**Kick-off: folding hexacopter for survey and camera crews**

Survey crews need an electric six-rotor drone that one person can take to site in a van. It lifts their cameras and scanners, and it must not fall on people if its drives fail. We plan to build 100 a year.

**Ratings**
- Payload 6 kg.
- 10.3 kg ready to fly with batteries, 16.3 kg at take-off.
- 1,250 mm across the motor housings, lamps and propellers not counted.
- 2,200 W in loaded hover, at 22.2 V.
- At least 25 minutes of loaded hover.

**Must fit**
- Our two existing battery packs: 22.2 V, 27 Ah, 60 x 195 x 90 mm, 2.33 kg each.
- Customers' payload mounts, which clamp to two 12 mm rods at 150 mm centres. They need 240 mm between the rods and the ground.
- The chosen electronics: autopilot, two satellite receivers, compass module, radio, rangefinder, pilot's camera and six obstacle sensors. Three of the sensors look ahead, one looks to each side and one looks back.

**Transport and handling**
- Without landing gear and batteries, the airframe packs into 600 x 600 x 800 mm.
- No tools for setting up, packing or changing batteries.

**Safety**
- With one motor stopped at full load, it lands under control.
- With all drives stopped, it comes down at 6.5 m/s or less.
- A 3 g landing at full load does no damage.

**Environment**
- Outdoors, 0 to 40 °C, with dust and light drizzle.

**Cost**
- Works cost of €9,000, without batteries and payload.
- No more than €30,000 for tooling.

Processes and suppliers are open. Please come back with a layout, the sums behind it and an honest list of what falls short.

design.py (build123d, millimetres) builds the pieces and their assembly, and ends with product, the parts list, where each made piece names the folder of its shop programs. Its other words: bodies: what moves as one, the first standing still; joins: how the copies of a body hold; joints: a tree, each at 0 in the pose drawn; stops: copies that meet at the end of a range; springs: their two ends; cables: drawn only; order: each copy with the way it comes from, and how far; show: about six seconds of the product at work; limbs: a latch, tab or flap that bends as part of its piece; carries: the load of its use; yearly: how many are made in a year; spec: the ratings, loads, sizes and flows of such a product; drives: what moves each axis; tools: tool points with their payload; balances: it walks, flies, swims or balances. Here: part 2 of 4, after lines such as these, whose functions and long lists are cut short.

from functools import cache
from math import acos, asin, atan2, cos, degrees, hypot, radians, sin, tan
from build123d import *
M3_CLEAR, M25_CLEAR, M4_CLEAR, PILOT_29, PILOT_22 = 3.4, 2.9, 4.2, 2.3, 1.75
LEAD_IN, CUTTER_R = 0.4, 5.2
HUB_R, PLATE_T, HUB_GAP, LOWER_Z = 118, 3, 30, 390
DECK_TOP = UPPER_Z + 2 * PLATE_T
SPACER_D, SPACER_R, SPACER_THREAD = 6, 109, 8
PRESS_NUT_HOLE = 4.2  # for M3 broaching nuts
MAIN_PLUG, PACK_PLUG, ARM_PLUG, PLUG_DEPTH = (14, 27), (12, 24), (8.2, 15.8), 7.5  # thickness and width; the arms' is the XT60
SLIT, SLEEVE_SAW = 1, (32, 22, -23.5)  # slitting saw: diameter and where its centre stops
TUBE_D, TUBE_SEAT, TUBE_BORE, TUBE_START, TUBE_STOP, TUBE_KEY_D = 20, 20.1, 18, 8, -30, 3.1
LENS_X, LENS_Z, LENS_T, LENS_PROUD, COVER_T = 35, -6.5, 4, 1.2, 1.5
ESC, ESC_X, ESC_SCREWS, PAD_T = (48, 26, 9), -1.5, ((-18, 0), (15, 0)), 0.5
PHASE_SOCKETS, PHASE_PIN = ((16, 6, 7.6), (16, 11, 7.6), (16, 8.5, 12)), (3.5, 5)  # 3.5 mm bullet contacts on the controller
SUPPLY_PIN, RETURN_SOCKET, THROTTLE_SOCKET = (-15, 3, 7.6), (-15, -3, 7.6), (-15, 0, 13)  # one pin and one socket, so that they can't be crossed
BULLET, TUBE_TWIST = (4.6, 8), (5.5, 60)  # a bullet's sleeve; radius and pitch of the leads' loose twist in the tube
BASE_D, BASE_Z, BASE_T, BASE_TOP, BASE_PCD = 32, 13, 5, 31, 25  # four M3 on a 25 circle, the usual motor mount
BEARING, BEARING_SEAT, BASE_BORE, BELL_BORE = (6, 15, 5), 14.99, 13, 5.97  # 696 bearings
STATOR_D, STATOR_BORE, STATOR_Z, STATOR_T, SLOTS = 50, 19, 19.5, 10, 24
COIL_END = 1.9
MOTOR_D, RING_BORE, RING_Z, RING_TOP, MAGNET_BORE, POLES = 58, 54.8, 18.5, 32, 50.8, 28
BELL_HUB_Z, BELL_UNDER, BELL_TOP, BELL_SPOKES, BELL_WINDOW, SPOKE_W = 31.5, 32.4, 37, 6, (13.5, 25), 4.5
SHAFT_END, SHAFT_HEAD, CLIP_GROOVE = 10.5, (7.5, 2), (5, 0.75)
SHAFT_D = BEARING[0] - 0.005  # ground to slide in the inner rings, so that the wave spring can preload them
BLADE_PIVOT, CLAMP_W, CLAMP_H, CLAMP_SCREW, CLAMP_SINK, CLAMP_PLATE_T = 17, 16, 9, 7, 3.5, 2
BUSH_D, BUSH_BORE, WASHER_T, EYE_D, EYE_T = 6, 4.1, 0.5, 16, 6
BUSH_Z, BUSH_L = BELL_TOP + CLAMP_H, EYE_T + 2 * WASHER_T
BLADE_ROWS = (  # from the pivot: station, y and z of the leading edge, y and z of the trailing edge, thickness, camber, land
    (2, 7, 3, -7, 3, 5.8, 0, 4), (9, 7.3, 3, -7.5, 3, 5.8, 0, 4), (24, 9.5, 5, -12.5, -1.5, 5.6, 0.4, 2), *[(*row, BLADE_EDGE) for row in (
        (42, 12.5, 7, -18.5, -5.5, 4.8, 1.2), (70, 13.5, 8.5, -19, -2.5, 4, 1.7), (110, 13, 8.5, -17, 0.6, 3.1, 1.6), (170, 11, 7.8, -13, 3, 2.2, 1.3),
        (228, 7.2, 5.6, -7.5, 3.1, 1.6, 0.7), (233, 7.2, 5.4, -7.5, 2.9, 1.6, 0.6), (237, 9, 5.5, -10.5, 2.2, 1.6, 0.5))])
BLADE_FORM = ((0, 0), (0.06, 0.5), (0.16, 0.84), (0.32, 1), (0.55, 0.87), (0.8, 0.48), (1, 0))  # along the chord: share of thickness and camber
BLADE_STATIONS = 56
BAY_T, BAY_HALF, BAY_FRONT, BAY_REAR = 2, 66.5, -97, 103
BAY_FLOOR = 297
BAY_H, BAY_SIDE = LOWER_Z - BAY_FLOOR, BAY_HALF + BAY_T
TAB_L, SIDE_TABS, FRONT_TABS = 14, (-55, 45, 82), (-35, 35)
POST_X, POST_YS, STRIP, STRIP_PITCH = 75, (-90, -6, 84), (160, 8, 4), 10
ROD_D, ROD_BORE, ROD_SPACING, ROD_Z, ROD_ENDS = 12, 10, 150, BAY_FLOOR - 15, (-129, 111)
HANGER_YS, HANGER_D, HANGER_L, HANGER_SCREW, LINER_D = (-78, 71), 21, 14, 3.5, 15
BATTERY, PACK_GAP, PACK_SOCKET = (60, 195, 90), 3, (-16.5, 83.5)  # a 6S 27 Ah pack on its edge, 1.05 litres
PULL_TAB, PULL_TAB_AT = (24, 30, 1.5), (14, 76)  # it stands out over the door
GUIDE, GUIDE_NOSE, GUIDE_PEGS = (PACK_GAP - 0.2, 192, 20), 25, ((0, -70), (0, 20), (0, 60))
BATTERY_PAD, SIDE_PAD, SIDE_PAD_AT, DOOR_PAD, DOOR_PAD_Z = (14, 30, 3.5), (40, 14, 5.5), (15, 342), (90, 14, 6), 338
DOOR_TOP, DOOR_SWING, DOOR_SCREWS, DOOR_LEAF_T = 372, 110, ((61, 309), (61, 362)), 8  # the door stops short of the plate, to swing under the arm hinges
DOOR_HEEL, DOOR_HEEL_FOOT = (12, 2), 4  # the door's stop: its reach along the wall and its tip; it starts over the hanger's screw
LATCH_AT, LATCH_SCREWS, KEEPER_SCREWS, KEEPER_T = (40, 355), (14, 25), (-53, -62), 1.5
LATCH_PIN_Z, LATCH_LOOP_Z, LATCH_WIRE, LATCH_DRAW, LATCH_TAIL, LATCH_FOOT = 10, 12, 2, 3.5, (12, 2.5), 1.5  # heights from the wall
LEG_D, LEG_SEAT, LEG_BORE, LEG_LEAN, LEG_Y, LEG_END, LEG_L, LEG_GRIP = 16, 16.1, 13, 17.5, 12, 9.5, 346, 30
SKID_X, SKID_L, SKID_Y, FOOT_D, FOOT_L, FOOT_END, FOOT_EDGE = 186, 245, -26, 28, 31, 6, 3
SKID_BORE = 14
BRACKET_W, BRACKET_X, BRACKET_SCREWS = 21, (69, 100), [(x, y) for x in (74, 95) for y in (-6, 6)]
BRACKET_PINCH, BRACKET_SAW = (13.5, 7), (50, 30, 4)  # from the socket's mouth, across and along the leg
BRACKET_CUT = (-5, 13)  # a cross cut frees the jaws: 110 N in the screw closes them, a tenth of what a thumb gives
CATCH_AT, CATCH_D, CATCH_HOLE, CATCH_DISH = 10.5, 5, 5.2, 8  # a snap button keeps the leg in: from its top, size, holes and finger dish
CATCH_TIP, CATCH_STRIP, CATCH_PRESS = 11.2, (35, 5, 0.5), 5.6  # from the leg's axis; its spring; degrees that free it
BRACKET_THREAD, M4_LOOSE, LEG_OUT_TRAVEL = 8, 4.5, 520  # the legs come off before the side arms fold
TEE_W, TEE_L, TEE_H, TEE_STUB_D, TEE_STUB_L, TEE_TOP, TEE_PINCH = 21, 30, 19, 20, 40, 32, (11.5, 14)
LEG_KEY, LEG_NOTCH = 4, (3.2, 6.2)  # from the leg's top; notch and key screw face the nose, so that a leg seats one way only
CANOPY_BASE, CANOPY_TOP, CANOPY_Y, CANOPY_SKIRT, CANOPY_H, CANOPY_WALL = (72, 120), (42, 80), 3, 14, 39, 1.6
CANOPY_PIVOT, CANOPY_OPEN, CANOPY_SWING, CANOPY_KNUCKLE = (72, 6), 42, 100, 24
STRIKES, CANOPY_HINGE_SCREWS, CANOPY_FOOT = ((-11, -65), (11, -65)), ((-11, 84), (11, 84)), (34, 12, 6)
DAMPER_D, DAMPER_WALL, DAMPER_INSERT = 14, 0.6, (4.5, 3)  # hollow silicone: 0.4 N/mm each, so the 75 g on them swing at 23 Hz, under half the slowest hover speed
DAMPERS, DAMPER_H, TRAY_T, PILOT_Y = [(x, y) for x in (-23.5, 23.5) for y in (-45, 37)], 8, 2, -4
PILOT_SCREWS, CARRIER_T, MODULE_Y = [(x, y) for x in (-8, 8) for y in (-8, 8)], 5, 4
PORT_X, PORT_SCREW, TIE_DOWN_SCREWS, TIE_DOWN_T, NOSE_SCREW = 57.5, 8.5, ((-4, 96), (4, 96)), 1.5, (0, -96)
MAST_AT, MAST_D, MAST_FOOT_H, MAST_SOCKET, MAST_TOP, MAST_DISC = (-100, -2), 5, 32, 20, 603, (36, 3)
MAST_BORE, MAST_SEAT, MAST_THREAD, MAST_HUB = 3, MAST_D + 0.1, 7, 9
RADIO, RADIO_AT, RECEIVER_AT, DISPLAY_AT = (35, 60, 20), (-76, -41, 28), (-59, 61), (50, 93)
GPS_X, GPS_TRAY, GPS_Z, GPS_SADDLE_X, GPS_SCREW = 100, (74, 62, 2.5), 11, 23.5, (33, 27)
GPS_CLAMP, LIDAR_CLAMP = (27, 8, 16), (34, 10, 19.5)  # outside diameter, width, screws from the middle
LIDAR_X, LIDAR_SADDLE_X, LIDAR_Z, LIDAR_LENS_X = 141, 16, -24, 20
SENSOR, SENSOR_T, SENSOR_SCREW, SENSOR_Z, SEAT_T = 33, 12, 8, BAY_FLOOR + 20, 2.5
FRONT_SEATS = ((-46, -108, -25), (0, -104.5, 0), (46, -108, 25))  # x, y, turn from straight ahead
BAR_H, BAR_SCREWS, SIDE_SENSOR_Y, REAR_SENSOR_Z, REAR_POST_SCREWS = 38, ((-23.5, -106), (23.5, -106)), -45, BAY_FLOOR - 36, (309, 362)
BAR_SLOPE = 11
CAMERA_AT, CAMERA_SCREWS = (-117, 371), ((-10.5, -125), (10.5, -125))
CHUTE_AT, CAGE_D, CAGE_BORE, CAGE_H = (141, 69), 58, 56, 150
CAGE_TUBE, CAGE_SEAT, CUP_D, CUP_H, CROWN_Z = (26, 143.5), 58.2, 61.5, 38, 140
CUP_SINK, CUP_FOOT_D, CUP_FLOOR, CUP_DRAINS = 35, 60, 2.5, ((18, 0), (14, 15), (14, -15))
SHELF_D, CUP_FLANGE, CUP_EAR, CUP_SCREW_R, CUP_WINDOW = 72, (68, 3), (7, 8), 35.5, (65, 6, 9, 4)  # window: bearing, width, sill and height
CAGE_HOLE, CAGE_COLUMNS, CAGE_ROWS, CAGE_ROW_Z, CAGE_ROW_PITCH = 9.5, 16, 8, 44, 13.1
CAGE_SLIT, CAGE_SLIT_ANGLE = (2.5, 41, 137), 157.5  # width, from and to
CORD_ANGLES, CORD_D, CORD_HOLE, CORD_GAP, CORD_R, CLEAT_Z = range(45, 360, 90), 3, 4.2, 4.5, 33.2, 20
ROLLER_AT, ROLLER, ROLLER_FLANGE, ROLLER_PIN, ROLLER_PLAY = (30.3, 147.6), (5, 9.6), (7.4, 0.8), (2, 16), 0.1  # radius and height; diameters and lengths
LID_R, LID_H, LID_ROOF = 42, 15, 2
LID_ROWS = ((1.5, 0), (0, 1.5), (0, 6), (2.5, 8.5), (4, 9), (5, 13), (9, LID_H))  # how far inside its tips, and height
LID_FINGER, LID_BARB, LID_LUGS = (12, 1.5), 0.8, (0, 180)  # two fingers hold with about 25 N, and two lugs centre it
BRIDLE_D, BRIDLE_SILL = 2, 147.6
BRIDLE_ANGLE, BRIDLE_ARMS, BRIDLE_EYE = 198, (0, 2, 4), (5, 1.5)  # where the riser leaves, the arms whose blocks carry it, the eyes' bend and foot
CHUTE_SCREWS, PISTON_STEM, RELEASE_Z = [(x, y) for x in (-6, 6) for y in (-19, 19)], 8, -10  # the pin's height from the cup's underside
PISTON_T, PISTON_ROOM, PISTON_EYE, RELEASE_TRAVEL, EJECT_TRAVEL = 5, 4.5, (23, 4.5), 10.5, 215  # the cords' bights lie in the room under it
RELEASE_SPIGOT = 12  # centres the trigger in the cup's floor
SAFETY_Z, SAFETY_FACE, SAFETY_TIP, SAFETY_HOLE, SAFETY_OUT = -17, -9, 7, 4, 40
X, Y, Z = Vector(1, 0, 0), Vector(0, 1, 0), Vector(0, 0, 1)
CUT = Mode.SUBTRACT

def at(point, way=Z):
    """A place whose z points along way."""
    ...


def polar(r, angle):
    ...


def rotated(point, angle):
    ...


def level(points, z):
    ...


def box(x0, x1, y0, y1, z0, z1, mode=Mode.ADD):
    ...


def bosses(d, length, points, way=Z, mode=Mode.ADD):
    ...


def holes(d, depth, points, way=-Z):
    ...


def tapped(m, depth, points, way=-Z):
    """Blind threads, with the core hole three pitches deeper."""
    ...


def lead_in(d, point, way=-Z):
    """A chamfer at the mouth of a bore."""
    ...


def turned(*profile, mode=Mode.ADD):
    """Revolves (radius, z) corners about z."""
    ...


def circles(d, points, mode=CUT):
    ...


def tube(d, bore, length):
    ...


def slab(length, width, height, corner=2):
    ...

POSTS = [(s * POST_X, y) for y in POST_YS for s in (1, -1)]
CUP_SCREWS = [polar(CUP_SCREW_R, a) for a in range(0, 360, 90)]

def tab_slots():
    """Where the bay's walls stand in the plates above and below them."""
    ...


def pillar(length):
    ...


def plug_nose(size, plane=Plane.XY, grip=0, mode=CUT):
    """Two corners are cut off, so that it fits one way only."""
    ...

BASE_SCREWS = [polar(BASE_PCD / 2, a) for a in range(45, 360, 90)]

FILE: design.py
@cache
def speed_controller():
    with BuildPart() as p:
        with BuildSketch():  # heat spreader, then the board with its transistors
            with Locations((ESC_X, 0)):
                RectangleRounded(*ESC[:2], 4)
        extrude(amount=5)
        with Locations(*[(x, y, 5) for x in (3, 9) for y in (-6, -1)]):
            Box(5, 4, 1.2, align=(Align.CENTER, Align.CENTER, Align.MIN))
        bosses(7, 12, [(-24, y, ESC[2] - 1) for y in (-9.5, 9.5)], X)  # capacitors
        box(PHASE_SOCKETS[0][0], ESC_X + ESC[0] / 2 - 1, 3.5, ESC[1] / 2, 5, 14.5)
        holes(*PHASE_PIN, PHASE_SOCKETS, X)
        box(SUPPLY_PIN[0], SUPPLY_PIN[0] + 5.5, -5.5, 5.5, 5, 16)
        bosses(*PHASE_PIN, [SUPPLY_PIN], -X)
        holes(*PHASE_PIN, [RETURN_SOCKET], X)
        with Locations(THROTTLE_SOCKET):
            Box(8, 3.8, 4.2, mode=CUT)
        box(20, LENS_X - 1, -5, 5, 3, 4.5)  # tongue with the navigation lamp
        box(LENS_X - 4, LENS_X - 1, -2.5, 2.5, 4.5, 8)
        holes(2.5, 5, level(ESC_SCREWS, 0), Z)
    return p.part


@cache
def phase_plug():
    r, length = PHASE_PIN[0] / 2 + 0.02, PHASE_PIN[1] - 0.3
    with BuildPart() as p:
        turned((0, -length), (r - 0.5, -length), (r, 0.5 - length), (r, 0), (BULLET[0] / 2, 0), (BULLET[0] / 2, BULLET[1]), (0, BULLET[1]))
    return p.part


@cache
def supply_socket():
    with BuildPart() as p:
        bosses(*BULLET, [(0, 0, 0)])
        holes(PHASE_PIN[0] - 0.04, PHASE_PIN[1] + 0.3, [(0, 0, 0)], Z)
    return p.part


# ---------------------------------------------------------------- motor and propeller
@cache
def make_motor_base():
    flange, seat, wide = BASE_D / 2 - 0.025, STATOR_BORE / 2 - 0.015, BEARING[2]
    with BuildPart() as p:
        turned((0, BASE_Z), (flange - 0.3, BASE_Z), (flange, BASE_Z + 0.3), (flange, BASE_Z + BASE_T), (10.5, BASE_Z + BASE_T),
               (10.5, STATOR_Z), (seat, STATOR_Z), (seat, BASE_TOP - 0.4), (seat - 0.4, BASE_TOP), (0, BASE_TOP))
        Hole(BASE_BORE / 2)
        for mouth, way in (((0, 0, BASE_TOP), -Z), ((0, 0, BASE_Z), Z)):
            holes(BEARING_SEAT, wide, [mouth], way)
            lead_in(BEARING_SEAT, mouth, way)
        holes(3, BASE_T, level(BASE_SCREWS, BASE_Z), Z)
    return p.part


@cache
def stator_core():
    with BuildPart() as p:
        with BuildSketch():
            Circle(STATOR_D / 2)
            Circle(STATOR_D / 2 - 1.2, mode=CUT)
            with PolarLocations(STATOR_D / 2 - 0.6, SLOTS, 180 / SLOTS):
                Rectangle(2, 1.4, mode=CUT)
            with PolarLocations(20, SLOTS):
                Rectangle(8.4, 1.8)
            Circle(16.4)
            Circle(STATOR_BORE / 2, mode=CUT)
        extrude(amount=STATOR_T)
    return p.part


@cache
def stator_winding():
    with BuildPart() as p:
        with BuildSketch(Plane.YZ.offset(16.8)) as turn:
            with Locations((0, STATOR_T / 2)):
                SlotOverall(STATOR_T + 2 * COIL_END, 4.2, rotation=90)
                Rectangle(1.8, STATOR_T, mode=CUT)
        one = extrude(turn.sketch, amount=6.6, mode=Mode.PRIVATE)
        with PolarLocations(0, SLOTS):
            add(one)
        turned((16.5, STATOR_T + 0.1), (17.5, STATOR_T + 0.1), (17.5, STATOR_T + 1), (16.5, STATOR_T + 1))  # links from coil to coil
    return p.part


@cache
def magnet_ring():
    with BuildPart() as p:
        with BuildSketch():
            Circle(RING_BORE / 2 - 0.025)
            Circle(MAGNET_BORE / 2, mode=CUT)
            with PolarLocations(MAGNET_BORE / 2, POLES):
                Rectangle(3, 0.8, mode=CUT)
        extrude(amount=STATOR_T)
    return p.part


def make_flux_ring():
    return tube(MOTOR_D, RING_BORE, RING_TOP - RING_Z)


@cache
def make_motor_bell():
    r, spigot, foot = MOTOR_D / 2, RING_BORE / 2 + 0.04, STATOR_Z + STATOR_T
    with BuildPart() as p:
        turned((0, BELL_HUB_Z), (5, BELL_HUB_Z), (5, BELL_UNDER), (25.5, BELL_UNDER), (25.5, foot), (spigot - 0.3, foot), (spigot, foot + 0.3),
               (spigot, RING_TOP), (r, RING_TOP), (r, RING_TOP + 1), (r - 3, RING_TOP + 2.7), (13, BELL_TOP), (0, BELL_TOP))
        Hole(BELL_BORE / 2)
        with BuildSketch(Plane.XY.offset(BELL_UNDER)) as windows:
            Circle(BELL_WINDOW[1])
            Circle(BELL_WINDOW[0], mode=CUT)
            with PolarLocations(r / 2, BELL_SPOKES):
                Rectangle(r, SPOKE_W, mode=CUT)
            fillet(windows.vertices(), 2.2)
        extrude(amount=BELL_TOP - BELL_UNDER, mode=CUT)
        holes(3, BELL_TOP - BELL_UNDER, [(-CLAMP_SCREW, 0, BELL_TOP), (CLAMP_SCREW, 0, BELL_TOP)])
    return p.part


@cache
def make_motor_shaft():
    r, head, groove, top = SHAFT_D / 2, SHAFT_HEAD[0] / 2 - 0.02, CLIP_GROOVE[0] / 2, BELL_TOP + SHAFT_HEAD[1]
    with BuildPart() as p:
        turned((0, SHAFT_END), (r - 0.3, SHAFT_END), (r, SHAFT_END + 0.3), (r, BASE_Z - CLIP_GROOVE[1]), (groove, BASE_Z - CLIP_GROOVE[1]),
               (groove, BASE_Z), (r, BASE_Z), (r, BELL_TOP), (head, BELL_TOP), (head, top - 0.3), (head - 0.3, top), (0, top))
    return p.part


BLADE_PIVOTS = ((BLADE_PIVOT, 0), (-BLADE_PIVOT, 0))


@cache
def make_blade_hub():
    screws = [(-CLAMP_SCREW, 0, CLAMP_H), (CLAMP_SCREW, 0, CLAMP_H)]
    with BuildPart() as p:
        with BuildSketch():
            SlotCenterToCenter(2 * BLADE_PIVOT, CLAMP_W)
            circles(4, BLADE_PIVOTS)
        extrude(amount=CLAMP_H)
        holes(SHAFT_HEAD[0], SHAFT_HEAD[1] + 1, [(0, 0, 0)], Z)
        holes(M3_CLEAR, CLAMP_H, screws)
        holes(6, CLAMP_SINK, screws)
    return p.part


@cache
def make_blade_plate():
    with BuildPart() as p:
        with BuildSketch():
            SlotCenterToCenter(2 * BLADE_PIVOT, CLAMP_W)
            Circle(3.3, mode=CUT)
            circles(M4_CLEAR, BLADE_PIVOTS)
            circles(M3_CLEAR, [(-CLAMP_SCREW, 0), (CLAMP_SCREW, 0)])  # for the key, so that the balanced propeller comes off whole
        extrude(amount=CLAMP_PLATE_T)
    return p.part


def make_blade_bush():
    return tube(BUSH_D, BUSH_BORE, BUSH_L)

def mean_line(x, lead_y, lead_z, trail_y, trail_z, thick, camber, land):
    lead, trail = Vector(x, lead_y, lead_z), Vector(x, trail_y, trail_z)
    return [lead + (trail - lead) * along + Z * camber * full for along, full in BLADE_FORM]


def airfoil(*row):
    """One section of a blade: back and face about the mean line, and a land on each edge."""
    thick, land = row[5], row[7]
    back, face = ([point + Z * way * (land + full * (thick - land)) / 2 for point, (_, full) in zip(mean_line(*row), BLADE_FORM)] for way in (1, -1))
    steps = [along for along, _ in BLADE_FORM]
    return Wire([Edge.make_spline(back, parameters=steps), Edge.make_line(back[-1], face[-1]),
                 Edge.make_spline(face, parameters=steps), Edge.make_line(face[0], back[0])])


def blade_stations():
    """Rows that close up toward the flared tip, on curves that pass through the given ones and never overshoot them."""
    pairs = list(zip(BLADE_ROWS, BLADE_ROWS[1:]))
    rates = [[(v - u) / (b[0] - a[0]) for u, v in zip(a, b)] for a, b in pairs]
    slopes = [rates[0], *([2 * p * q / (p + q) if p * q > 0 else 0 for p, q in zip(a, b)] for a, b in zip(rates, rates[1:])), rates[-1]]
    for i in range(BLADE_STATIONS):
        x = BLADE_ROWS[0][0] + (BLADE_ROWS[-1][0] - BLADE_ROWS[0][0]) * (1 - (1 - i / (BLADE_STATIONS - 1)) ** 1.4)
        k = max(n for n, (a, _) in enumerate(pairs) if a[0] <= x)
        (a, b), h = pairs[k], pairs[k][1][0] - pairs[k][0][0]
        t = (x - a[0]) / h
        yield [(1 + 2 * t) * (1 - t) ** 2 * u + t * (1 - t) ** 2 * h * p + t * t * (3 - 2 * t) * v + t * t * (t - 1) * h * q
               for u, v, p, q in zip(a, b, slopes[k], slopes[k + 1])]


@cache
def make_blade_ccw():
    wing = Solid.make_loft([airfoil(*row) for row in blade_stations()])
    with BuildPart() as p:
        bosses(EYE_D, EYE_T, [(0, 0, 0)])
        add(wing)
        Hole(BUSH_D / 2 + 0.1)
    return p.part


@cache
def make_blade_cw():
    blade = make_blade_ccw()
    with BuildPart() as p:
        add(blade)
        mirror(about=Plane.XZ, mode=Mode.REPLACE)
    return p.part


# ---------------------------------------------------------------- battery bay
def tabs(places):
    """Tabs on a wall's upper and lower edge, with a relief at each root for the cutter."""
    for u in places:
        with Locations((u, -BAY_T + 0.2)):
            Rectangle(TAB_L, BAY_H + BAY_T + PLATE_T - 0.4, align=(Align.CENTER, Align.MIN))
        circles(3.2, [(u + s * (TAB_L / 2 + 1.6), z) for s in (1, -1) for z in (0, BAY_H)])


@cache
def make_bay_side():
    with BuildPart() as p:
        with BuildSketch():
            with Locations((BAY_FRONT - BAY_T, 0)):
                Rectangle(BAY_REAR - BAY_FRONT + BAY_T, BAY_H, align=Align.MIN)
            tabs(SIDE_TABS)
            circles(M25_CLEAR, [(SIDE_SENSOR_Y + s * SENSOR_SCREW, SENSOR_Z - BAY_FLOOR) for s in (1, -1)])
            circles(M3_CLEAR, [(LATCH_AT[0] + u, LATCH_AT[1] - BAY_FLOOR) for u in LATCH_SCREWS])
        extrude(amount=BAY_T)
    return p.part


@cache
def make_bay_front():
    with BuildPart() as p:
        with BuildSketch():
            Rectangle(2 * BAY_HALF - 0.4, BAY_H, align=(Align.CENTER, Align.MIN))
            tabs(FRONT_TABS)
        extrude(amount=BAY_T)
    return p.part


HANGERS = [(s * ROD_SPACING / 2, y) for s in (1, -1) for y in HANGER_YS]
HANGER_HOLES = [(x, y + s * HANGER_SCREW) for x, y in HANGERS for s in (1, -1)]


@cache
def make_bay_floor():
    edge, ear = BAY_SIDE + 3, STRIP[0] / 2 + 1
    with BuildPart() as p:
        with BuildSketch():
            Polygon((edge, BAY_REAR), (-edge, BAY_REAR), (-edge, -103), (-30, -111), (30, -111), (edge, -103), align=None)
            for start, end in ((POST_YS[0] - 6, HANGER_YS[0] + 9), (POST_YS[1] - 6, POST_YS[1] + 5), (HANGER_YS[1] - 9, POST_YS[2] + 7)):
                with Locations((0, (start + end) / 2)):
                    RectangleRounded(2 * ear, end - start, 4)
            circles(M3_CLEAR, POSTS + HANGER_HOLES + list(BAR_SCREWS))
            circles(PACK_GAP, GUIDE_PEGS)
            tab_slots()
        extrude(amount=BAY_T)
    return p.part


@cache
def make_bay_post():
    return pillar(BAY_H)


STRIP_HOLES = [(x, 0) for x in (-POST_X, *range(-6 * STRIP_PITCH, 7 * STRIP_PITCH, STRIP_PITCH), POST_X)]


@cache
def make_floor_strip():
    with BuildPart() as p:
        with BuildSketch():
            Rectangle(*STRIP[:2])
            circles(M3_CLEAR, STRIP_HOLES)
        extrude(amount=STRIP[2])
    return p.part


HANGER_H = BAY_FLOOR - BAY_T - ROD_Z


@cache
def make_rod_hanger():
    with BuildPart() as p:
        with BuildSketch(Plane.XZ) as s:
            Circle(HANGER_D / 2)
            Rectangle(10, HANGER_H, align=(Align.CENTER, Align.MIN))
            fillet([v for v in s.vertices() if 0 < v.Y < HANGER_H - 1], 4.2)
            Circle(LINER_D / 2, mode=CUT)
        extrude(amount=HANGER_L / 2, both=True)
        lead_in(LINER_D, (0, HANGER_L / 2, 0), -Y)
        holes(3, HANGER_H, [(0, y, HANGER_H) for y in (-HANGER_SCREW, HANGER_SCREW)])
    return p.part


def make_payload_rod():
    return tube(ROD_D, ROD_BORE, ROD_ENDS[1] - ROD_ENDS[0])


@cache
def rod_plug():
    shank = ROD_BORE / 2 + 0.04
    with BuildPart() as p:
        turned((0, -8), (shank - 0.5, -8), (shank, -7), (shank, 0), (ROD_D / 2, 0), (ROD_D / 2, 4), (0, 4))
        fillet(p.edges().group_by(Axis.Z)[-1], 3.5)
    return p.part


DOOR_NUTS = [*DOOR_SCREWS, *[(x, LATCH_AT[1]) for x in KEEPER_SCREWS]]


@cache
def make_bay_door():
    with BuildPart() as p:
        with BuildSketch(Pos(0, -BAY_FLOOR)):  # by heights above the ground
            with Locations((0, BAY_FLOOR + 0.5)):
                Rectangle(2 * BAY_SIDE, DOOR_TOP - BAY_FLOOR - 0.5, align=(Align.CENTER, Align.MIN))
            circles(M3_CLEAR, [(0, z) for z in REAR_POST_SCREWS])
            circles(PRESS_NUT_HOLE, DOOR_NUTS)
        extrude(amount=BAY_T)
    return p.part


DOOR_PIVOT = (POST_X, POST_YS[2])


@cache
def make_door_hinge():
    """Turns on the rear right post; its heel meets the bay's side when the door is open, and bears beside both of its rear tabs."""
    wall, face, high = BAY_SIDE - POST_X, BAY_REAR + BAY_T - DOOR_PIVOT[1], DOOR_TOP - BAY_FLOOR
    (reach, tip), top = DOOR_HEEL, BAY_H - 0.4
    with BuildPart() as p:
        bosses(11, top, [(0, 0, 0)])
        with BuildSketch():
            Polygon((-4, 0), (2, 0), (-2, face + 1), (-9, face + DOOR_LEAF_T), (-19, face + DOOR_LEAF_T), (-19, face), (wall + 0.5, face), align=None)
        extrude(amount=high)
        with BuildSketch(Plane.XY.offset(DOOR_HEEL_FOOT)):
            Polygon(*[rotated(c, DOOR_SWING) for c in ((0, 0), (wall, -5), (wall, -reach), (wall + tip, -reach), (4, -3.5))], align=None)
        extrude(amount=top - DOOR_HEEL_FOOT)
        Hole(SPACER_D / 2 + 0.2)
        holes(M3_CLEAR, DOOR_LEAF_T, [(x - POST_X, face, z - BAY_FLOOR) for x, z in DOOR_SCREWS], Y)
    return p.part


# The draw latch: x runs along the left wall toward the door, z stands off the wall.
# Its toggle is inside the unit, and lever and loop are drawn as one
KEEPER_X, LATCH_REST = BAY_REAR + BAY_T - LATCH_AT[0], 7.5


@cache
def latch_base():
    with BuildPart() as p:
        with BuildSketch(Plane.XZ):
            Polygon((-4, 0), (LATCH_DRAW + 6, 0), (LATCH_DRAW + 4, LATCH_PIN_Z + 4), (-4, LATCH_PIN_Z + 4), align=None)
            with Locations((LATCH_DRAW / 2, LATCH_PIN_Z)):
                SlotCenterToCenter(LATCH_DRAW, 3.1, mode=CUT)
        extrude(amount=7, both=True)
        box(-5, 12, -5.6, 5.6, 0, LATCH_PIN_Z + 5, CUT)
        box(-8, LATCH_SCREWS[1] + 5, -7, 7, 0, LATCH_FOOT)
        bosses(7, LATCH_REST, [(x, 0, 0) for x in LATCH_SCREWS])
        holes(3, LATCH_REST, [(x, 0, 0) for x in LATCH_SCREWS], Z)
    return p.part


@cache
def latch_lever():
    tail, under, top, bar = -LATCH_TAIL[0], LATCH_PIN_Z + LATCH_TAIL[1], LATCH_PIN_Z + 4.5, KEEPER_X + KEEPER_T + LATCH_WIRE / 2
    with BuildPart() as p:
        with BuildSketch(Plane.XZ):
            Polygon((tail, under), (-2.5, LATCH_REST), (34, LATCH_REST), (34, top), (tail, top), align=None)
        extrude(amount=5.4, both=True)
        bosses(3, 14, [(0, -7, LATCH_PIN_Z)], Y)
        with BuildSketch(Plane.XY.offset(LATCH_LOOP_Z - LATCH_WIRE / 2)) as loop:
            with Locations(((24 + bar) / 2, 0)):
                RectangleRounded(bar - 24 + LATCH_WIRE, 13 + LATCH_WIRE, 2.4)
                RectangleRounded(bar - 24 - LATCH_WIRE, 13 - LATCH_WIRE, 0.4, mode=CUT)
        extrude(loop.sketch, amount=LATCH_WIRE)
    return p.part


@cache
def latch_keeper():
    heel, lip = -BAY_SIDE - KEEPER_SCREWS[0] - 4, LATCH_LOOP_Z + LATCH_WIRE / 2 + 0.2
    with BuildPart() as p:
        with BuildSketch(Plane.XZ):
            Polygon((0, heel), (KEEPER_T, heel), (KEEPER_T, lip), (4, lip), (4, lip + KEEPER_T), (0, lip + KEEPER_T), align=None)
        extrude(amount=5, both=True)
        holes(3.2, KEEPER_T, [(0, 0, -BAY_SIDE - x) for x in KEEPER_SCREWS], X)
    return p.part


def make_battery_pad():
    return slab(*BATTERY_PAD)


def make_side_pad():
    return slab(*SIDE_PAD)


def make_door_pad():
    return slab(*DOOR_PAD)


@cache
def make_pack_guide():
    """Stands between the packs; its nose leads the second one in."""
    (wide, long, high), start = GUIDE, BAY_FRONT + 2
    half = ((wide / 2, start), (wide / 2, start + long - GUIDE_NOSE), (0.5, start + long))
    with BuildPart() as p:
        with BuildSketch():
            Polygon(*half, *[(-x, y) for x, y in half[::-1]], align=None)
        extrude(amount=high)
        bosses(wide - 0.2, BAY_T - 0.2, level(GUIDE_PEGS, 0), -Z)
    return p.part


def pack_socket(x, y, z):
    return Plane(origin=(x + PACK_SOCKET[0], y + BATTERY[1], z + PACK_SOCKET[1]), x_dir=Z, z_dir=Y)


@cache
def battery():
    (wide, long, high), (tab_x, tab_z) = BATTERY, PULL_TAB_AT
    with BuildPart() as p:
        with BuildSketch(Plane.XZ):
            RectangleRounded(wide, high, 3, align=(Align.CENTER, Align.MIN))
        extrude(amount=-long)
        chamfer(p.edges().group_by(Axis.Y)[0], 2)
        plug_nose(PACK_PLUG, pack_socket(0, 0, 0))
        with BuildSketch(Plane.XY.offset(tab_z)):  # the end of the webbing strap that runs round it, with a hole for a finger
            with Locations((tab_x, long)):
                RectangleRounded(PULL_TAB[0], 2 * PULL_TAB[1], 10)
            circles(17, [(tab_x, long + PULL_TAB[1] - PULL_TAB[0] / 2)])
        extrude(amount=PULL_TAB[2])
    return p.part


# ---------------------------------------------------------------- landing gear
LEG_WAY = Vector(-sin(radians(LEG_LEAN)), 0, cos(radians(LEG_LEAN)))
LEG_OUT = Vector(LEG_WAY.Z, 0, -LEG_WAY.X)
LEG_MOUTH = Vector(SKID_X, 0, FOOT_D / 2 - LOWER_Z) + LEG_WAY * (LEG_END + LEG_L - LEG_GRIP)


def by_mouth(across, along):
    """The x and z, from the middle of the hub's underside, of a point measured from the mouth of the right leg's socket."""
    point = LEG_MOUTH + LEG_OUT * across + LEG_WAY * along
    return point.X, point.Z


BRACKET_KEY, SKID_KEY, TEE_KEYS = by_mouth(0, LEG_GRIP - LEG_KEY), LEG_Y - SKID_Y + SKID_L / 2, (0, TEE_PINCH[1])
BRACKET_CATCH = by_mouth(0, LEG_GRIP - CATCH_AT)


@cache
def make_leg_bracket():
    (inner, outer), half = BRACKET_X, BRACKET_W / 2
    pinch = by_mouth(*BRACKET_PINCH)
    with BuildPart() as p:
        with BuildSketch(Plane.XZ) as side:
            waist = by_mouth(half + 2, LEG_GRIP + 4)
            Polygon((inner, 0), (inner, by_mouth(-half, LEG_GRIP - 1)[1]), by_mouth(-half, 0), by_mouth(18.5, 0), by_mouth(18.5, 14),
                    waist, (outer, -12), (outer, 0), align=None)
            fillet(side.vertices().sort_by_distance(waist)[0], CUTTER_R)
            with Locations((81.5, -22)):
                RectangleRounded(15, 18, 5.5, mode=CUT)
        extrude(amount=half, both=True)
        holes(LEG_SEAT, LEG_GRIP, [LEG_MOUTH], LEG_WAY)
        lead_in(LEG_SEAT, LEG_MOUTH, LEG_WAY)
        saw = by_mouth(*BRACKET_SAW[1:])
        holes(BRACKET_SAW[0], SLIT, [(saw[0], SLIT / 2, saw[1])], -Y)
        holes(4, BRACKET_W, [(pinch[0], -half, pinch[1])], Y)
        holes(M4_LOOSE, half, [(pinch[0], -half, pinch[1])], Y)
        holes(3, BRACKET_W, [(BRACKET_KEY[0], -half, BRACKET_KEY[1])], Y)
        with BuildSketch(Plane.XZ):
            across, along = BRACKET_CUT
            Polygon(*[by_mouth(u, v) for u, v in ((across, along), (25, along), (25, along + SLIT), (across, along + SLIT))], align=None)
        extrude(amount=half, both=True, mode=CUT)
        with Locations(*[at((BRACKET_CATCH[0], s * half, BRACKET_CATCH[1]), Y * s) for s in (1, -1)]):
            CounterSinkHole(CATCH_HOLE / 2, CATCH_DISH / 2, half, 90)
        tapped(3, BRACKET_THREAD, level(BRACKET_SCREWS, 0))
    return p.part


@cache
def clamp_lever():
    with BuildPart() as p:
        turned((0, -20), (1.5, -20), (2, -19.5), (2, 0), (4.5, 0), (4.5, 8), (3.5, 9), (0, 9))
        with BuildSketch(Plane.XY.offset(3)):
            Polygon((0, -4.5), (18, -2), (18, 2), (0, 4.5), align=None)
            circles(4, [(18, 0)], Mode.ADD)
        extrude(amount=5)
    return p.part


@cache
def make_leg_tube():
    plain = tube(LEG_D, LEG_BORE, LEG_L)
    with BuildPart() as p:
        add(plain)
        holes(TUBE_KEY_D, 4, [(LEG_D / 2, 0, TEE_KEYS[1] - LEG_END)], -X)
        holes(CATCH_HOLE, 4, [(0, LEG_D / 2, LEG_L - CATCH_AT)], -Y)
        with BuildSketch(Plane.XZ):
            with Locations((0, LEG_L)):
                SlotOverall(2 * LEG_NOTCH[1], LEG_NOTCH[0], rotation=90)
        extrude(amount=LEG_D, mode=CUT)
    return p.part


CATCH_WALL = (LEG_BORE ** 2 - CATCH_STRIP[1] ** 2) ** 0.5 / 2 + 0.1  # its edges press on the bore


@cache
def leg_catch():
    """A V of spring strip in the leg's bore, drawn as fitted."""
    (long, wide, thick), wall, pad = CATCH_STRIP, CATCH_WALL, CATCH_D / 2 + 0.5
    half = ((wall, pad), (wall, -pad), (1.5, -long), (0, -long - 1.5), (0, -long - 1.5 + 1.4 * thick), (1.5 - thick, -long + 0.2), (wall - thick, -pad), (wall - thick, pad))
    with BuildPart() as p:
        with BuildSketch(Plane.YZ):
            Polygon(*half, align=None)
            mirror(about=Plane.YZ)
        extrude(amount=wide / 2, both=True)
    return p.part


@cache
def leg_button():
    """It stands on the spring, and out through tube and bracket."""
    r = CATCH_D / 2
    with BuildPart() as p:
        bosses(CATCH_D, CATCH_TIP - r - CATCH_WALL, [(0, CATCH_WALL, 0)], Y)
        with Locations(at((0, CATCH_TIP - r, 0), Y)):
            Sphere(r, 0, 90, align=(Align.CENTER, Align.CENTER, Align.MIN))
    return p.part


@cache
def make_skid_tube():
    plain = tube(LEG_D, SKID_BORE, SKID_L)
    with BuildPart() as p:
        add(plain)
        holes(TUBE_KEY_D, 4, [(LEG_D / 2, 0, SKID_KEY)], -X)
    return p.part


@cache
def make_skid_tee():
    """The pinch screws clamp the leg; the skid is bonded in. A key screw places each tube."""
    pinches = [(TEE_W / 2, s * TEE_PINCH[0], TEE_PINCH[1]) for s in (1, -1)]
    with BuildPart() as p:
        with BuildSketch(Plane.XZ):
            Circle(TEE_W / 2)
            Rectangle(TEE_W, TEE_H, align=(Align.CENTER, Align.MIN))
        extrude(amount=TEE_L / 2, both=True)
        bosses(TEE_STUB_D, TEE_STUB_L, [(0, -TEE_STUB_L / 2, 0)], Y)
        bosses(TEE_STUB_D, TEE_TOP - TEE_H, [(0, 0, TEE_H)])
        holes(LEG_SEAT, TEE_STUB_L, [(0, -TEE_STUB_L / 2, 0)], Y)
        holes(LEG_SEAT, TEE_TOP - LEG_END, [(0, 0, TEE_TOP)])
        for mouth, way in (((0, 0, TEE_TOP), -Z), ((0, TEE_STUB_L / 2, 0), -Y), ((0, -TEE_STUB_L / 2, 0), Y)):
            lead_in(LEG_SEAT, mouth, way)
        box(-SLIT / 2, SLIT / 2, -TEE_STUB_L, TEE_STUB_L, 0, TEE_TOP, CUT)
        holes(3, TEE_W, pinches, -X)
        holes(M3_CLEAR, TEE_W / 2, pinches, -X)
        holes(3, 4, [(TEE_W / 2, 0, z) for z in TEE_KEYS], -X)
    return p.part


@cache
def make_skid_foot():
    r = FOOT_D / 2
    with BuildPart() as p:
        turned((0, 0), (r, 0), (r, FOOT_L), (LEG_D / 2 - 0.2, FOOT_L), (LEG_D / 2 - 0.2, FOOT_END), (0, FOOT_END))
        fillet([e for e in p.edges().filter_by(GeomType.CIRCLE) if e.radius > r - 1], FOOT_EDGE)
    return p.part


# ---------------------------------------------------------------- deck equipment
def canopy_body(grow):
    """The faceted shell, grown or shrunk; its origin lies on the deck, in the hub's middle."""
    sections = []
    for (wide, long), z in ((CANOPY_BASE, 0), (CANOPY_BASE, CANOPY_SKIRT), (CANOPY_TOP, CANOPY_H + grow)):
        with BuildSketch(Plane.XY.offset(z)) as s:
            with Locations((0, CANOPY_Y)):
                RectangleRounded(wide + 2 * grow, long + 2 * grow, 5 + grow)
        sections.append(s.sketch.face().outer_wire())
    return Solid.make_loft(sections, ruled=True)


@cache
def make_canopy():
    shell, band, room = canopy_body(0), canopy_body(1), canopy_body(-CANOPY_WALL)
    front, rear, half = CANOPY_Y - CANOPY_BASE[1] / 2, CANOPY_Y + CANOPY_BASE[1] / 2, CANOPY_KNUCKLE / 2
    with BuildPart() as p:
        add(band)
        box(-50, 50, -12, 18, 0, 50, Mode.INTERSECT)
        add(shell)
        with BuildSketch():
            with Locations((0, CANOPY_Y)):
                RectangleRounded(CANOPY_BASE[0] + 10, CANOPY_BASE[1] + 10, 9)
        extrude(amount=2)
        box(-half - 7, half + 7, rear, rear + 6, 0, 3, CUT)
        with BuildSketch():  # front lip with the magnets
            with Locations((0, STRIKES[0][1] + 2.5)):
                RectangleRounded(34, 14, 4)
        extrude(amount=6)
        for x in (half + WASHER_T, -half - WASHER_T - 5):
            with BuildSketch(Plane.YZ.offset(x)):
                circles(9, [CANOPY_PIVOT], Mode.ADD)
                with Locations((rear - 1, CANOPY_PIVOT[1])):
                    Rectangle(CANOPY_PIVOT[0] - rear + 1, 9, align=(Align.MIN, Align.CENTER))
                circles(3.3, [CANOPY_PIVOT])
            extrude(amount=5)
        add(room, mode=CUT)
        box(-half - 8, half + 8, rear - 5, rear - 1, 0, CANOPY_SKIRT)  # backs the lugs and the stop
        box(-20, 20, front + 1, front + 3.5, 2, CANOPY_SKIRT)  # backs the lip
        holes(6.3, 4.8, level(STRIKES, 0), Z)
        with BuildSketch(Plane.YZ.offset(-CANOPY_BASE[0] / 2 + 3)):  # cable notch
            with Locations((-14, 0)):
                SlotOverall(22, 14)
        extrude(amount=-10, mode=CUT)
    return p.part


@cache
def make_canopy_hinge():
    """Its buttress takes the canopy's rear wall when that is fully open."""
    reach, pivot = CANOPY_PIVOT[0] - CANOPY_Y - CANOPY_BASE[1] / 2, Vector(CANOPY_PIVOT)
    near, far = (pivot + Vector(-reach, up).rotate(Axis.Z, -CANOPY_SWING) for up in (3, 6.5))
    with BuildPart() as p:
        with BuildSketch(Plane.YZ):
            Polygon((pivot.X - 4.5, 0), (far.X, 0), far, near, (pivot.X - 4.5, pivot.Y), align=None)
            circles(9, [CANOPY_PIVOT], Mode.ADD)
            circles(3.3, [CANOPY_PIVOT])
        extrude(amount=CANOPY_KNUCKLE / 2, both=True)
        with BuildSketch():
            with Locations((0, CANOPY_HINGE_SCREWS[0][1])):
                RectangleRounded(*CANOPY_FOOT[:2], 3)
            circles(M3_CLEAR, CANOPY_HINGE_SCREWS)
        extrude(amount=CANOPY_FOOT[2])
    return p.part


PILOT_HOLES = [(x, PILOT_Y + MODULE_Y + y) for x, y in PILOT_SCREWS]


@cache
def make_autopilot_tray():
    with BuildPart() as p:
        with BuildSketch():
            with Locations((0, PILOT_Y)):
                RectangleRounded(42, 60, 4)
            for x, y in DAMPERS:
                SlotCenterPoint((x * 0.75, PILOT_Y + (y - PILOT_Y) * 0.75), (x, y), 11)
            circles(M3_CLEAR, DAMPERS)
            circles(M25_CLEAR, PILOT_HOLES)
        extrude(amount=TRAY_T)
    return p.part


@cache
def damper():
    """A thin ball between two brass inserts, which meet in a hard landing."""
    (insert, long), foot, middle = DAMPER_INSERT, 3.2, DAMPER_H / 2
    with BuildPart() as p:
        with BuildSketch(Plane.XZ):
            with Locations((foot, middle)):
                Ellipse(DAMPER_D / 2 - foot, middle - 0.6)
                Ellipse(DAMPER_D / 2 - foot - DAMPER_WALL, middle - 0.6 - DAMPER_WALL, mode=CUT)
                Rectangle(DAMPER_D, DAMPER_H, align=(Align.MAX, Align.CENTER), mode=CUT)
        revolve(axis=Axis.Z)
        for end, way in (((0, 0, 0), Z), ((0, 0, DAMPER_H), -Z)):
            bosses(2 * foot + 0.6, 1.5, [end], way)
            bosses(insert, long, [end], way)
        Hole(1.5)
        holes(1.5, DAMPER_D, [(-DAMPER_D / 2, 0, middle)], X)  # vents
    return p.part


@cache
def autopilot_carrier():
    board = slab(38, 56, CARRIER_T)
    with BuildPart() as p:
        add(board)
        with Locations((0, -11, CARRIER_T)):  # its row of sockets
            Box(20, 5, 4, align=(Align.CENTER, Align.CENTER, Align.MIN))
        holes(M25_CLEAR, CARRIER_T, [(x, MODULE_Y + y, CARRIER_T) for x, y in PILOT_SCREWS])
    return p.part


@cache
def autopilot():
    with BuildPart() as p:
        Box(24, 24, 14, align=(Align.CENTER, Align.CENTER, Align.MIN))
        chamfer(p.edges().group_by(Axis.Z)[-1], 1)
        holes(2.5, 6, level(PILOT_SCREWS, 0), Z)
    return p.part


@cache
def make_port_cover():
    with BuildPart() as p:
        with BuildSketch():
            SlotCenterToCenter(2 * PORT_SCREW, 10)
            circles(M3_CLEAR, [(-PORT_SCREW, 0), (PORT_SCREW, 0)])
        extrude(amount=2)
    return p.part


@cache
def make_tie_down():
    start = TIE_DOWN_SCREWS[0][1]
    with BuildPart() as p:
        with BuildSketch() as s:
            Polygon((-8, start - 5), (8, start - 5), (9.5, start + 10), (7, start + 25), (-7, start + 25), (-9.5, start + 10), align=None)
            fillet(s.vertices(), 2)
            with Locations((0, start + 16)):
                RectangleRounded(10, 13, 2, mode=CUT)
            circles(M3_CLEAR, TIE_DOWN_SCREWS)
        extrude(amount=TIE_DOWN_T)
    return p.part


@cache
def make_mast_foot():
    with BuildPart() as p:
        turned((0, 0), (7.5, 0), (7.5, 3), (4.5, MAST_FOOT_H), (0, MAST_FOOT_H))
        holes(MAST_SEAT, MAST_SOCKET, [(0, 0, MAST_FOOT_H)])
        tapped(3, MAST_THREAD, [(0, 0, 0)], Z)
    return p.part


MAST_Z = DECK_TOP + MAST_FOOT_H - MAST_SOCKET


def make_mast_tube():
    return tube(MAST_D, MAST_BORE, MAST_TOP - MAST_Z)


@cache
def make_mast_platform():
    wide, thick = MAST_DISC
    with BuildPart() as p:
        turned((0, -MAST_HUB), (4, -MAST_HUB), (4, 0), (wide / 2, 0), (wide / 2, thick), (0, thick))
        holes(MAST_SEAT, MAST_HUB, [(0, 0, -MAST_HUB)], Z)
    return p.part


@cache
def mast_module():
    with BuildPart() as p:
        with BuildSketch():
            Polygon((-16, 14), (-16, -6), (-7, -15), (7, -15), (16, -6), (16, 14), align=None)
        extrude(amount=21)
        chamfer(p.edges().group_by(Axis.Z)[-1], 0.8)
    return p.part


@cache
def radio():
    case = slab(*RADIO)
    with BuildPart() as p:
        add(case)
        with Locations((0, -RADIO[1] / 2, 9)), GridLocations(11, 0, 3, 1):  # its sockets
            Box(9, 6, 6)
            with Locations((0, -2, 0)):
                Box(7, 3, 4, mode=CUT)
    return p.part


@cache
def strobe():
    with BuildPart() as p:
        with BuildSketch():
            RectangleRounded(24, 24, 4)
        extrude(amount=5)
        bosses(4.5, 1.5, [(x, y, 5) for x in (-8, 8) for y in (-8, 8)])
    return p.part


@cache
def control_receiver():
    with BuildPart() as p:
        with BuildSketch():
            RectangleRounded(15, 23, 1.5)
        extrude(amount=7)
        with Locations((0, 0, 7)), GridLocations(2.2, 0, 5, 1):
            Box(1, 18, 1, mode=CUT)
        box(-5, 5, -14.5, -11.5, 1.5, 6.5)  # its plug
    return p.part


@cache
def make_display_bezel():
    with BuildPart() as p:
        with BuildSketch() as s:
            Polygon((-15, 18), (-9, -14), (21, 1), align=None)
            fillet(s.vertices(), 1.5)
            RectangleRounded(17.6, 10.6, 3, rotation=-25, mode=CUT)
        extrude(amount=2.5)
    return p.part

# ---------------------------------------------------------------- sensors
def half_clamp(size, xs, way, thick, screw_hole):
    """Half rings round the arm tube, above it (way 1) or below it, with an ear for a screw on each side."""
    outside, wide, screw = size
    for x in xs:
        with BuildSketch(Plane.YZ.offset(x)) as s:
            Circle(outside / 2)
            Rectangle(2 * screw + 7, 2 * thick)
            Circle(TUBE_D / 2, mode=CUT)
            with Locations((0, 0.5 * way)):
                Rectangle(60, 60, align=(Align.CENTER, Align.MAX if way > 0 else Align.MIN), mode=CUT)
        extrude(s.sketch, amount=wide / 2, both=True)
        holes(screw_hole, thick, [(x, y, 0) for y in (-screw, screw)], Z * way)


GPS_SCREWS = [(s * GPS_SCREW[0], t * GPS_SCREW[1]) for s in (1, -1) for t in (1, -1)]
GPS_TOP = GPS_Z + GPS_TRAY[2]


@cache
def make_receiver_tray():
    with BuildPart() as p:
        half_clamp(GPS_CLAMP, (-GPS_SADDLE_X, GPS_SADDLE_X), 1, GPS_Z, PILOT_29)
        with BuildSketch(Plane.XY.offset(GPS_Z)):
            RectangleRounded(*GPS_TRAY[:2], 2)
            Polygon((-7, -30), (-2.5, -46), (2.5, -46), (7, -30), align=None)
        extrude(amount=GPS_TRAY[2])
        bosses(10, 6, [(0, -48, GPS_Z)])  # lanyard eye
        holes(4, 6, [(0, -48, GPS_Z)], Z)
        bosses(6, 4, level(GPS_SCREWS, GPS_Z), -Z)
        holes(PILOT_22, 7, level(GPS_SCREWS, GPS_TOP))
    return p.part


@cache
def make_receiver_cap():
    with BuildPart() as p:
        half_clamp(GPS_CLAMP, (0,), -1, 3.5, M3_CLEAR)
    return p.part


@cache
def satellite_receiver():
    with BuildPart() as p:
        with BuildSketch():
            RectangleRounded(*GPS_TRAY[:2], 2)
            circles(2.4, GPS_SCREWS)
        extrude(amount=1.5)
    return p.part


LIDAR_SCREWS = ((0, -8), (0, 8))


@cache
def make_rangefinder_saddle():
    with BuildPart() as p:
        half_clamp(LIDAR_CLAMP, (-LIDAR_SADDLE_X, LIDAR_SADDLE_X), -1, 10, PILOT_29)
        for x in (-LIDAR_SADDLE_X, LIDAR_SADDLE_X):
            box(x - LIDAR_CLAMP[1] / 2, x + LIDAR_CLAMP[1] / 2, -12, 12, LIDAR_Z, -11)
        with BuildSketch(Plane.XY.offset(LIDAR_Z)):
            RectangleRounded(50, 28, 4)
            circles(M3_CLEAR, LIDAR_SCREWS)
        extrude(amount=4)
    return p.part


@cache
def make_rangefinder_cap():
    with BuildPart() as p:
        half_clamp(LIDAR_CLAMP, (0,), 1, 3.5, M3_CLEAR)
    return p.part


@cache
def rangefinder():
    lenses = [(-LIDAR_LENS_X, 0), (LIDAR_LENS_X, 0)]
    with BuildPart() as p:
        with BuildSketch():
            SlotCenterToCenter(2 * LIDAR_LENS_X - 4, 28)
        extrude(amount=-14)
        box(-7, 7, -7, 7, -34, -14)
        bosses(17, 20, level(lenses, -14), -Z)
        bosses(20, 3, level(lenses, -32), -Z)
        holes(15, 1.5, level(lenses, -35), Z)
        holes(3, 6, level(LIDAR_SCREWS, 0))
    return p.part


@cache
def obstacle_sensor():
    """Looks along z."""
    lamps = [(x, y, SENSOR_T - 3) for x in (-10.5, 10.5) for y in (-10.5, 10.5)]
    with BuildPart() as p:
        with BuildSketch():
            RectangleRounded(SENSOR, SENSOR, 6)
        extrude(amount=SENSOR_T - 3)
        holes(32, 4, level([polar(SENSOR / 2 + 14, a) for a in range(0, 360, 90)], SENSOR_T - 3))  # the face is waisted between its lamps
        bosses(9, 1.5, lamps)
        bosses(13, 2, [(0, 0, SENSOR_T - 3)])
        bosses(6, 2.5, lamps)
        bosses(9, 3, [(0, 0, SENSOR_T - 3)])
        holes(2.5, 5, [(-SENSOR_SCREW, 0, 0), (SENSOR_SCREW, 0, 0)], Z)
    return p.part


def seat(x, y, z, turn):
    """Where a sensor sits; turn 0 looks ahead, 90 to +x."""
    return Plane(origin=(x, y, z), x_dir=(*polar(1, turn), 0), z_dir=(*polar(1, turn - 90), 0))


@cache
def make_sensor_bar():
    back, seats = BAY_FRONT - BAY_T - 0.3, [seat(x, y, SENSOR_Z - BAY_FLOOR, turn) for x, y, turn in FRONT_SEATS]
    with BuildPart() as p:
        with BuildSketch():
            half = ((BAY_SIDE, back), (BAY_SIDE, -108), (31, -118), (26, -124), (20, -124), (17.5, -110))
            Polygon(*half, *[(-x, y) for x, y in half[::-1]], align=None)
        extrude(amount=BAR_H)
        for s in (1, -1):  # the ribs slope back at the top, and both ends slope inward
            with BuildSketch(Plane.YZ.offset(s * 17.3)):
                Polygon((-125, BAR_H - BAR_SLOPE), (-125, BAR_H), (-125 + BAR_SLOPE, BAR_H), align=None)
            extrude(amount=s * 14, mode=CUT)
            with BuildSketch(Plane.XZ.offset(-back)):
                Polygon((s * BAY_SIDE, BAR_H - BAR_SLOPE), (s * BAY_SIDE, BAR_H), (s * (BAY_SIDE - 4), BAR_H), align=None)
            extrude(amount=20, mode=CUT)
        for plane in seats:
            with BuildSketch(plane):
                with Locations((0, -3.6)):
                    RectangleRounded(SENSOR + 0.8, SENSOR + 8, 2)
            extrude(amount=25, mode=CUT)
            with BuildSketch(plane.offset(-SEAT_T)):  # room for the screws and leads
                with Locations((0, 8)):
                    Rectangle(24, BAR_H)
            extrude(amount=-20, mode=CUT)
            with BuildSketch(plane):
                circles(M25_CLEAR, [(-SENSOR_SCREW, 0), (SENSOR_SCREW, 0)], Mode.ADD)
                circles(7, [(0, 9)], Mode.ADD)
            extrude(amount=-SEAT_T, mode=CUT)
        holes(PILOT_29, 10, level(BAR_SCREWS, 0), Z)
    return p.part


@cache
def make_sensor_post():
    """Its origin lies behind the rear sensor, in the door's outer face."""
    with BuildPart() as p:
        box(-10, 10, 0, 11, SENSOR / 2 + 0.5, DOOR_TOP - 1 - REAR_SENSOR_Z)
        with BuildSketch(Plane.XZ):
            with Locations((0, 1)):
                RectangleRounded(SENSOR, SENSOR + 2, 6)
            circles(M25_CLEAR, [(-SENSOR_SCREW, 0), (SENSOR_SCREW, 0)])
        extrude(amount=-SEAT_T)
        holes(PILOT_29, 9, [(0, 0, z - REAR_SENSOR_Z) for z in REAR_POST_SCREWS], Y)
    return p.part


@cache
def make_camera_bracket():
    top = LOWER_Z - CAMERA_AT[1]
    with BuildPart() as p:
        box(-14, 14, -12, 5, top - 8, top)
        for x in (9.5, -12.5):
            with BuildSketch(Plane.YZ.offset(x)):
                Circle(5)
                Polygon((-5, 0), (5, 0), (5, top - 8), (-12, top - 8), align=None)
                Circle(1.2, mode=CUT)
            extrude(amount=3)
        holes(PILOT_29, 8, [(x, y - CAMERA_AT[0], top) for x, y in CAMERA_SCREWS])
    return p.part


@cache
def camera():
    with BuildPart() as p:
        Box(19, 16, 19)
        chamfer(p.edges().filter_by(Axis.Y), 1.5)
        bosses(11, 5, [(0, -8, 0)], -Y)
        bosses(14, 6, [(0, -12, 0)], -Y)
        holes(9, 1, [(0, -18, 0)], Y)
        holes(2, 4, [(9.5, 0, 0)], -X)
        holes(2, 4, [(-9.5, 0, 0)], X)
    return p.part


# ---------------------------------------------------------------- parachute
VENTS = [(angle, CAGE_ROW_Z + row * CAGE_ROW_PITCH) for row in range(CAGE_ROWS) for column in range(CAGE_COLUMNS)
         for angle in [(column + row % 2 / 2) * 360 / CAGE_COLUMNS] if 12 < angle < 348]  # none beside the slit
PISTON_R, PISTON_Z, CUP_Z = CAGE_BORE / 2 - 0.4, CUP_FLOOR + PISTON_ROOM - CUP_SINK, -CUP_SINK
CORD_BEND = (ROLLER[0] + CORD_D) / 2
CORD_INNER_R, ROLLER_ROOM = ROLLER_AT[0] - CORD_BEND, ROLLER[1] + 0.6


def at_cords(r):
    return PolarLocations(r, len(CORD_ANGLES), CORD_ANGLES[0])


@cache
def make_parachute_base():
    r, bore, seat, foot, floor = CUP_D / 2, CAGE_BORE / 2, CAGE_SEAT / 2, CUP_FOOT_D / 2, CUP_Z + CUP_FLOOR
    (flange, thick), (bearing, wide, sill, high) = CUP_FLANGE, CUP_WINDOW
    with BuildPart() as p:
        turned((0, CUP_Z), (foot - 1, CUP_Z), (foot, CUP_Z + 1), (foot, 0), (flange / 2, 0), (flange / 2, thick), (r, thick), (r, CUP_H), (seat + LEAD_IN, CUP_H),
               (seat, CUP_H - LEAD_IN), (seat, CAGE_TUBE[0]), (bore, CAGE_TUBE[0]), (bore, floor), (0, floor))
        with BuildSketch():
            with PolarLocations(CUP_SCREW_R - 1.5, len(CUP_SCREWS)):
                SlotCenterToCenter(3, CUP_EAR[0])
            circles(PILOT_29, CUP_SCREWS)
            Circle(foot, mode=CUT)
        extrude(amount=CUP_EAR[1])
        with BuildSketch(Plane.XY.offset(CLEAT_Z)):  # cleats; the two ends of each cord are knotted under them
            with at_cords(CORD_R):
                Rectangle(8.4, 14)
                SlotCenterToCenter(CORD_GAP, CORD_HOLE, rotation=90, mode=CUT)
        extrude(amount=6)
        with BuildSketch(Plane.YZ.rotated((0, 0, bearing))):
            with Locations((0, sill)):
                Rectangle(wide, high, align=(Align.CENTER, Align.MIN))
        extrude(amount=r, mode=CUT)
        bosses(6.5, PISTON_ROOM - 0.5, level(CHUTE_SCREWS, floor))
        holes(PILOT_29, CUP_FLOOR + PISTON_ROOM, level(CHUTE_SCREWS, CUP_Z), Z)
        holes(PILOT_29, thick, level(CUP_SCREWS, 0), Z)
        holes(RELEASE_SPIGOT + 0.4, CUP_FLOOR, [(0, 0, CUP_Z)], Z)
        holes(PISTON_STEM + 0.6, CUP_FLOOR, level(CUP_DRAINS, CUP_Z), Z)  # the drains also let air in behind the piston
    return p.part


@cache
def make_parachute_cage():
    wide, start, end = CAGE_SLIT
    with BuildPart() as p:
        turned(*[(d / 2, z) for d, z in ((CAGE_BORE, CAGE_TUBE[0]), (CAGE_D, CAGE_TUBE[0]), (CAGE_D, CAGE_TUBE[1]), (CAGE_BORE, CAGE_TUBE[1]))])
        with Locations(*[at((*polar(CAGE_BORE / 2 - 2, angle), z), Vector(*polar(1, angle))) for angle, z in VENTS]):
            Cylinder(CAGE_HOLE / 2, 6, align=(Align.CENTER, Align.CENTER, Align.MIN), mode=CUT)
        with BuildSketch(Plane.YZ):
            with Locations((0, (start + end) / 2)):
                SlotOverall(end - start, wide, rotation=90)
        extrude(amount=CAGE_D, mode=CUT)
    return p.part


@cache
def make_parachute_crown():
    """The rim of the cage: a groove for the lid's barbs, a fork for each roller and a round sill for the riser."""
    r, bore, seat, sill = CUP_D / 2, CAGE_BORE / 2, CAGE_SEAT / 2, (CUP_D - CAGE_BORE) / 4
    (x, z), (pin, long), eye = ROLLER_AT, ROLLER_PIN, CAGE_H - ROLLER_AT[1]
    with BuildPart() as p:
        turned((seat, CROWN_Z), (r, CROWN_Z), (r, CAGE_H), (bore + 0.5, CAGE_H), (bore, CAGE_H - 1), (bore, CAGE_H - 2.5), (bore + 0.7, CAGE_H - 3.2),
               (bore + 0.7, CAGE_H - 5), (bore, CAGE_H - 5.5), (bore, CAGE_TUBE[1]), (seat, CAGE_TUBE[1]))
        for angle in CORD_ANGLES:
            side = Plane.XZ.rotated((0, 0, angle))
            with BuildSketch(side):
                Polygon((seat, CROWN_Z), (x, CROWN_Z), (x + eye, CAGE_TUBE[1]), (x + eye, CAGE_H), (bore, CAGE_H), (bore, CAGE_TUBE[1]), (seat, CAGE_TUBE[1]), align=None)
            extrude(amount=long / 2, both=True)
            with BuildSketch(side):
                with Locations((x, CAGE_TUBE[1])):
                    Rectangle(12, 12, align=(Align.CENTER, Align.MIN))
            extrude(amount=ROLLER_ROOM / 2, both=True, mode=CUT)
            with BuildSketch(side):
                circles(pin + 2 * ROLLER_PLAY, [(x, z)], Mode.ADD)
            extrude(amount=long, both=True, mode=CUT)
        with BuildSketch(Plane.XZ.rotated((0, 0, BRIDLE_ANGLE))):
            with Locations((bore + sill, BRIDLE_SILL - sill)):
                Rectangle(12, 8, align=(Align.CENTER, Align.MIN))
                Circle(sill, mode=CUT)
        extrude(amount=1.5 * BRIDLE_D + 0.3, both=True, mode=CUT)
    return p.part


@cache
def make_cord_roller():
    (d, long), (flange, rim) = ROLLER, ROLLER_FLANGE
    with BuildPart() as p:
        turned((0, 0), (flange / 2, 0), (flange / 2, rim), (d / 2, rim), (d / 2, long - rim), (flange / 2, long - rim), (flange / 2, long), (0, long))
        Hole((ROLLER_PIN[0] + ROLLER_PLAY) / 2)
    return p.part


def star(size, z):
    """The lid's outline: six round tips with hollows between them."""
    with BuildSketch(Plane.XY.offset(z)) as s:
        with BuildLine():
            for a in range(0, 360, 60):
                ThreePointArc(polar(size * 0.93, a - 9), polar(size, a), polar(size * 0.93, a + 9))
                ThreePointArc(polar(size * 0.93, a + 9), polar(size * 0.82, a + 30), polar(size * 0.93, a + 51))
        make_face()
    return s.sketch.face().outer_wire()


@cache
def make_parachute_lid():
    r, room, ceiling, (wide, thick) = CAGE_BORE / 2 - 0.2, CAGE_BORE / 2 + 1.6, LID_H - LID_ROOF, LID_FINGER
    crown = Solid.make_loft([star(LID_R - inside, z) for inside, z in LID_ROWS], ruled=True)
    with BuildPart() as p:
        add(crown)
        holes(2 * room, ceiling, [(0, 0, 0)], Z)
        with BuildSketch():  # room over the rollers
            with at_cords(LID_R - 8):
                Rectangle(16, ROLLER_ROOM)
        extrude(amount=ROLLER_AT[1] + CORD_BEND + CORD_D / 2 + 0.5 - CAGE_H, mode=CUT)
        with BuildSketch(Plane.XZ.rotated((0, 0, -degrees(wide / r) / 2))) as section:  # a finger; its barb lets go over a 45 degree ramp
            Polygon((r - thick, ceiling), (r, ceiling), (r, -2.5), (r + LID_BARB, -2.5 - LID_BARB), (r + LID_BARB, -4.2), (r - 0.3, -6), (r - thick, -6), align=None)
        finger = revolve(section.sketch, Axis.Z, degrees(wide / r), mode=Mode.PRIVATE)
        with Locations(Rot(0, 0, 90), Rot(0, 0, -90)):
            add(finger)
        bosses(3, ceiling + 6, level([polar(r - 1.5, angle) for angle in LID_LUGS], -6))
    return p.part


@cache
def make_ejector_piston():
    """Each cord goes down through one eye and up through the next, and keeps it on the aircraft."""
    stem, end, top = PISTON_STEM / 2, CUP_Z + SAFETY_Z - 5, PISTON_Z + PISTON_T
    with BuildPart() as p:
        turned((0, end), (stem - 0.5, end), (stem, end + 0.5), (stem, PISTON_Z), (PISTON_R - 1, PISTON_Z), (PISTON_R, PISTON_Z + 1),
               (PISTON_R, top - 1), (PISTON_R - 1, top), (0, top))
        holes(3.2, PISTON_STEM, [(-stem, 0, CUP_Z + RELEASE_Z + 0.1)], X)
        holes(SAFETY_HOLE, PISTON_STEM, [(-stem, 0, CUP_Z + SAFETY_Z)], X)
        with BuildSketch(Plane.XY.offset(PISTON_Z)):
            circles(CORD_HOLE, [rotated((PISTON_EYE[0], s * PISTON_EYE[1]), angle) for angle in CORD_ANGLES for s in (1, -1)], Mode.ADD)
            with at_cords(CORD_INNER_R):  # flats that pass the rollers
                Rectangle(3, 20, align=(Align.MIN, Align.CENTER))
        extrude(amount=PISTON_T, mode=CUT)
    return p.part
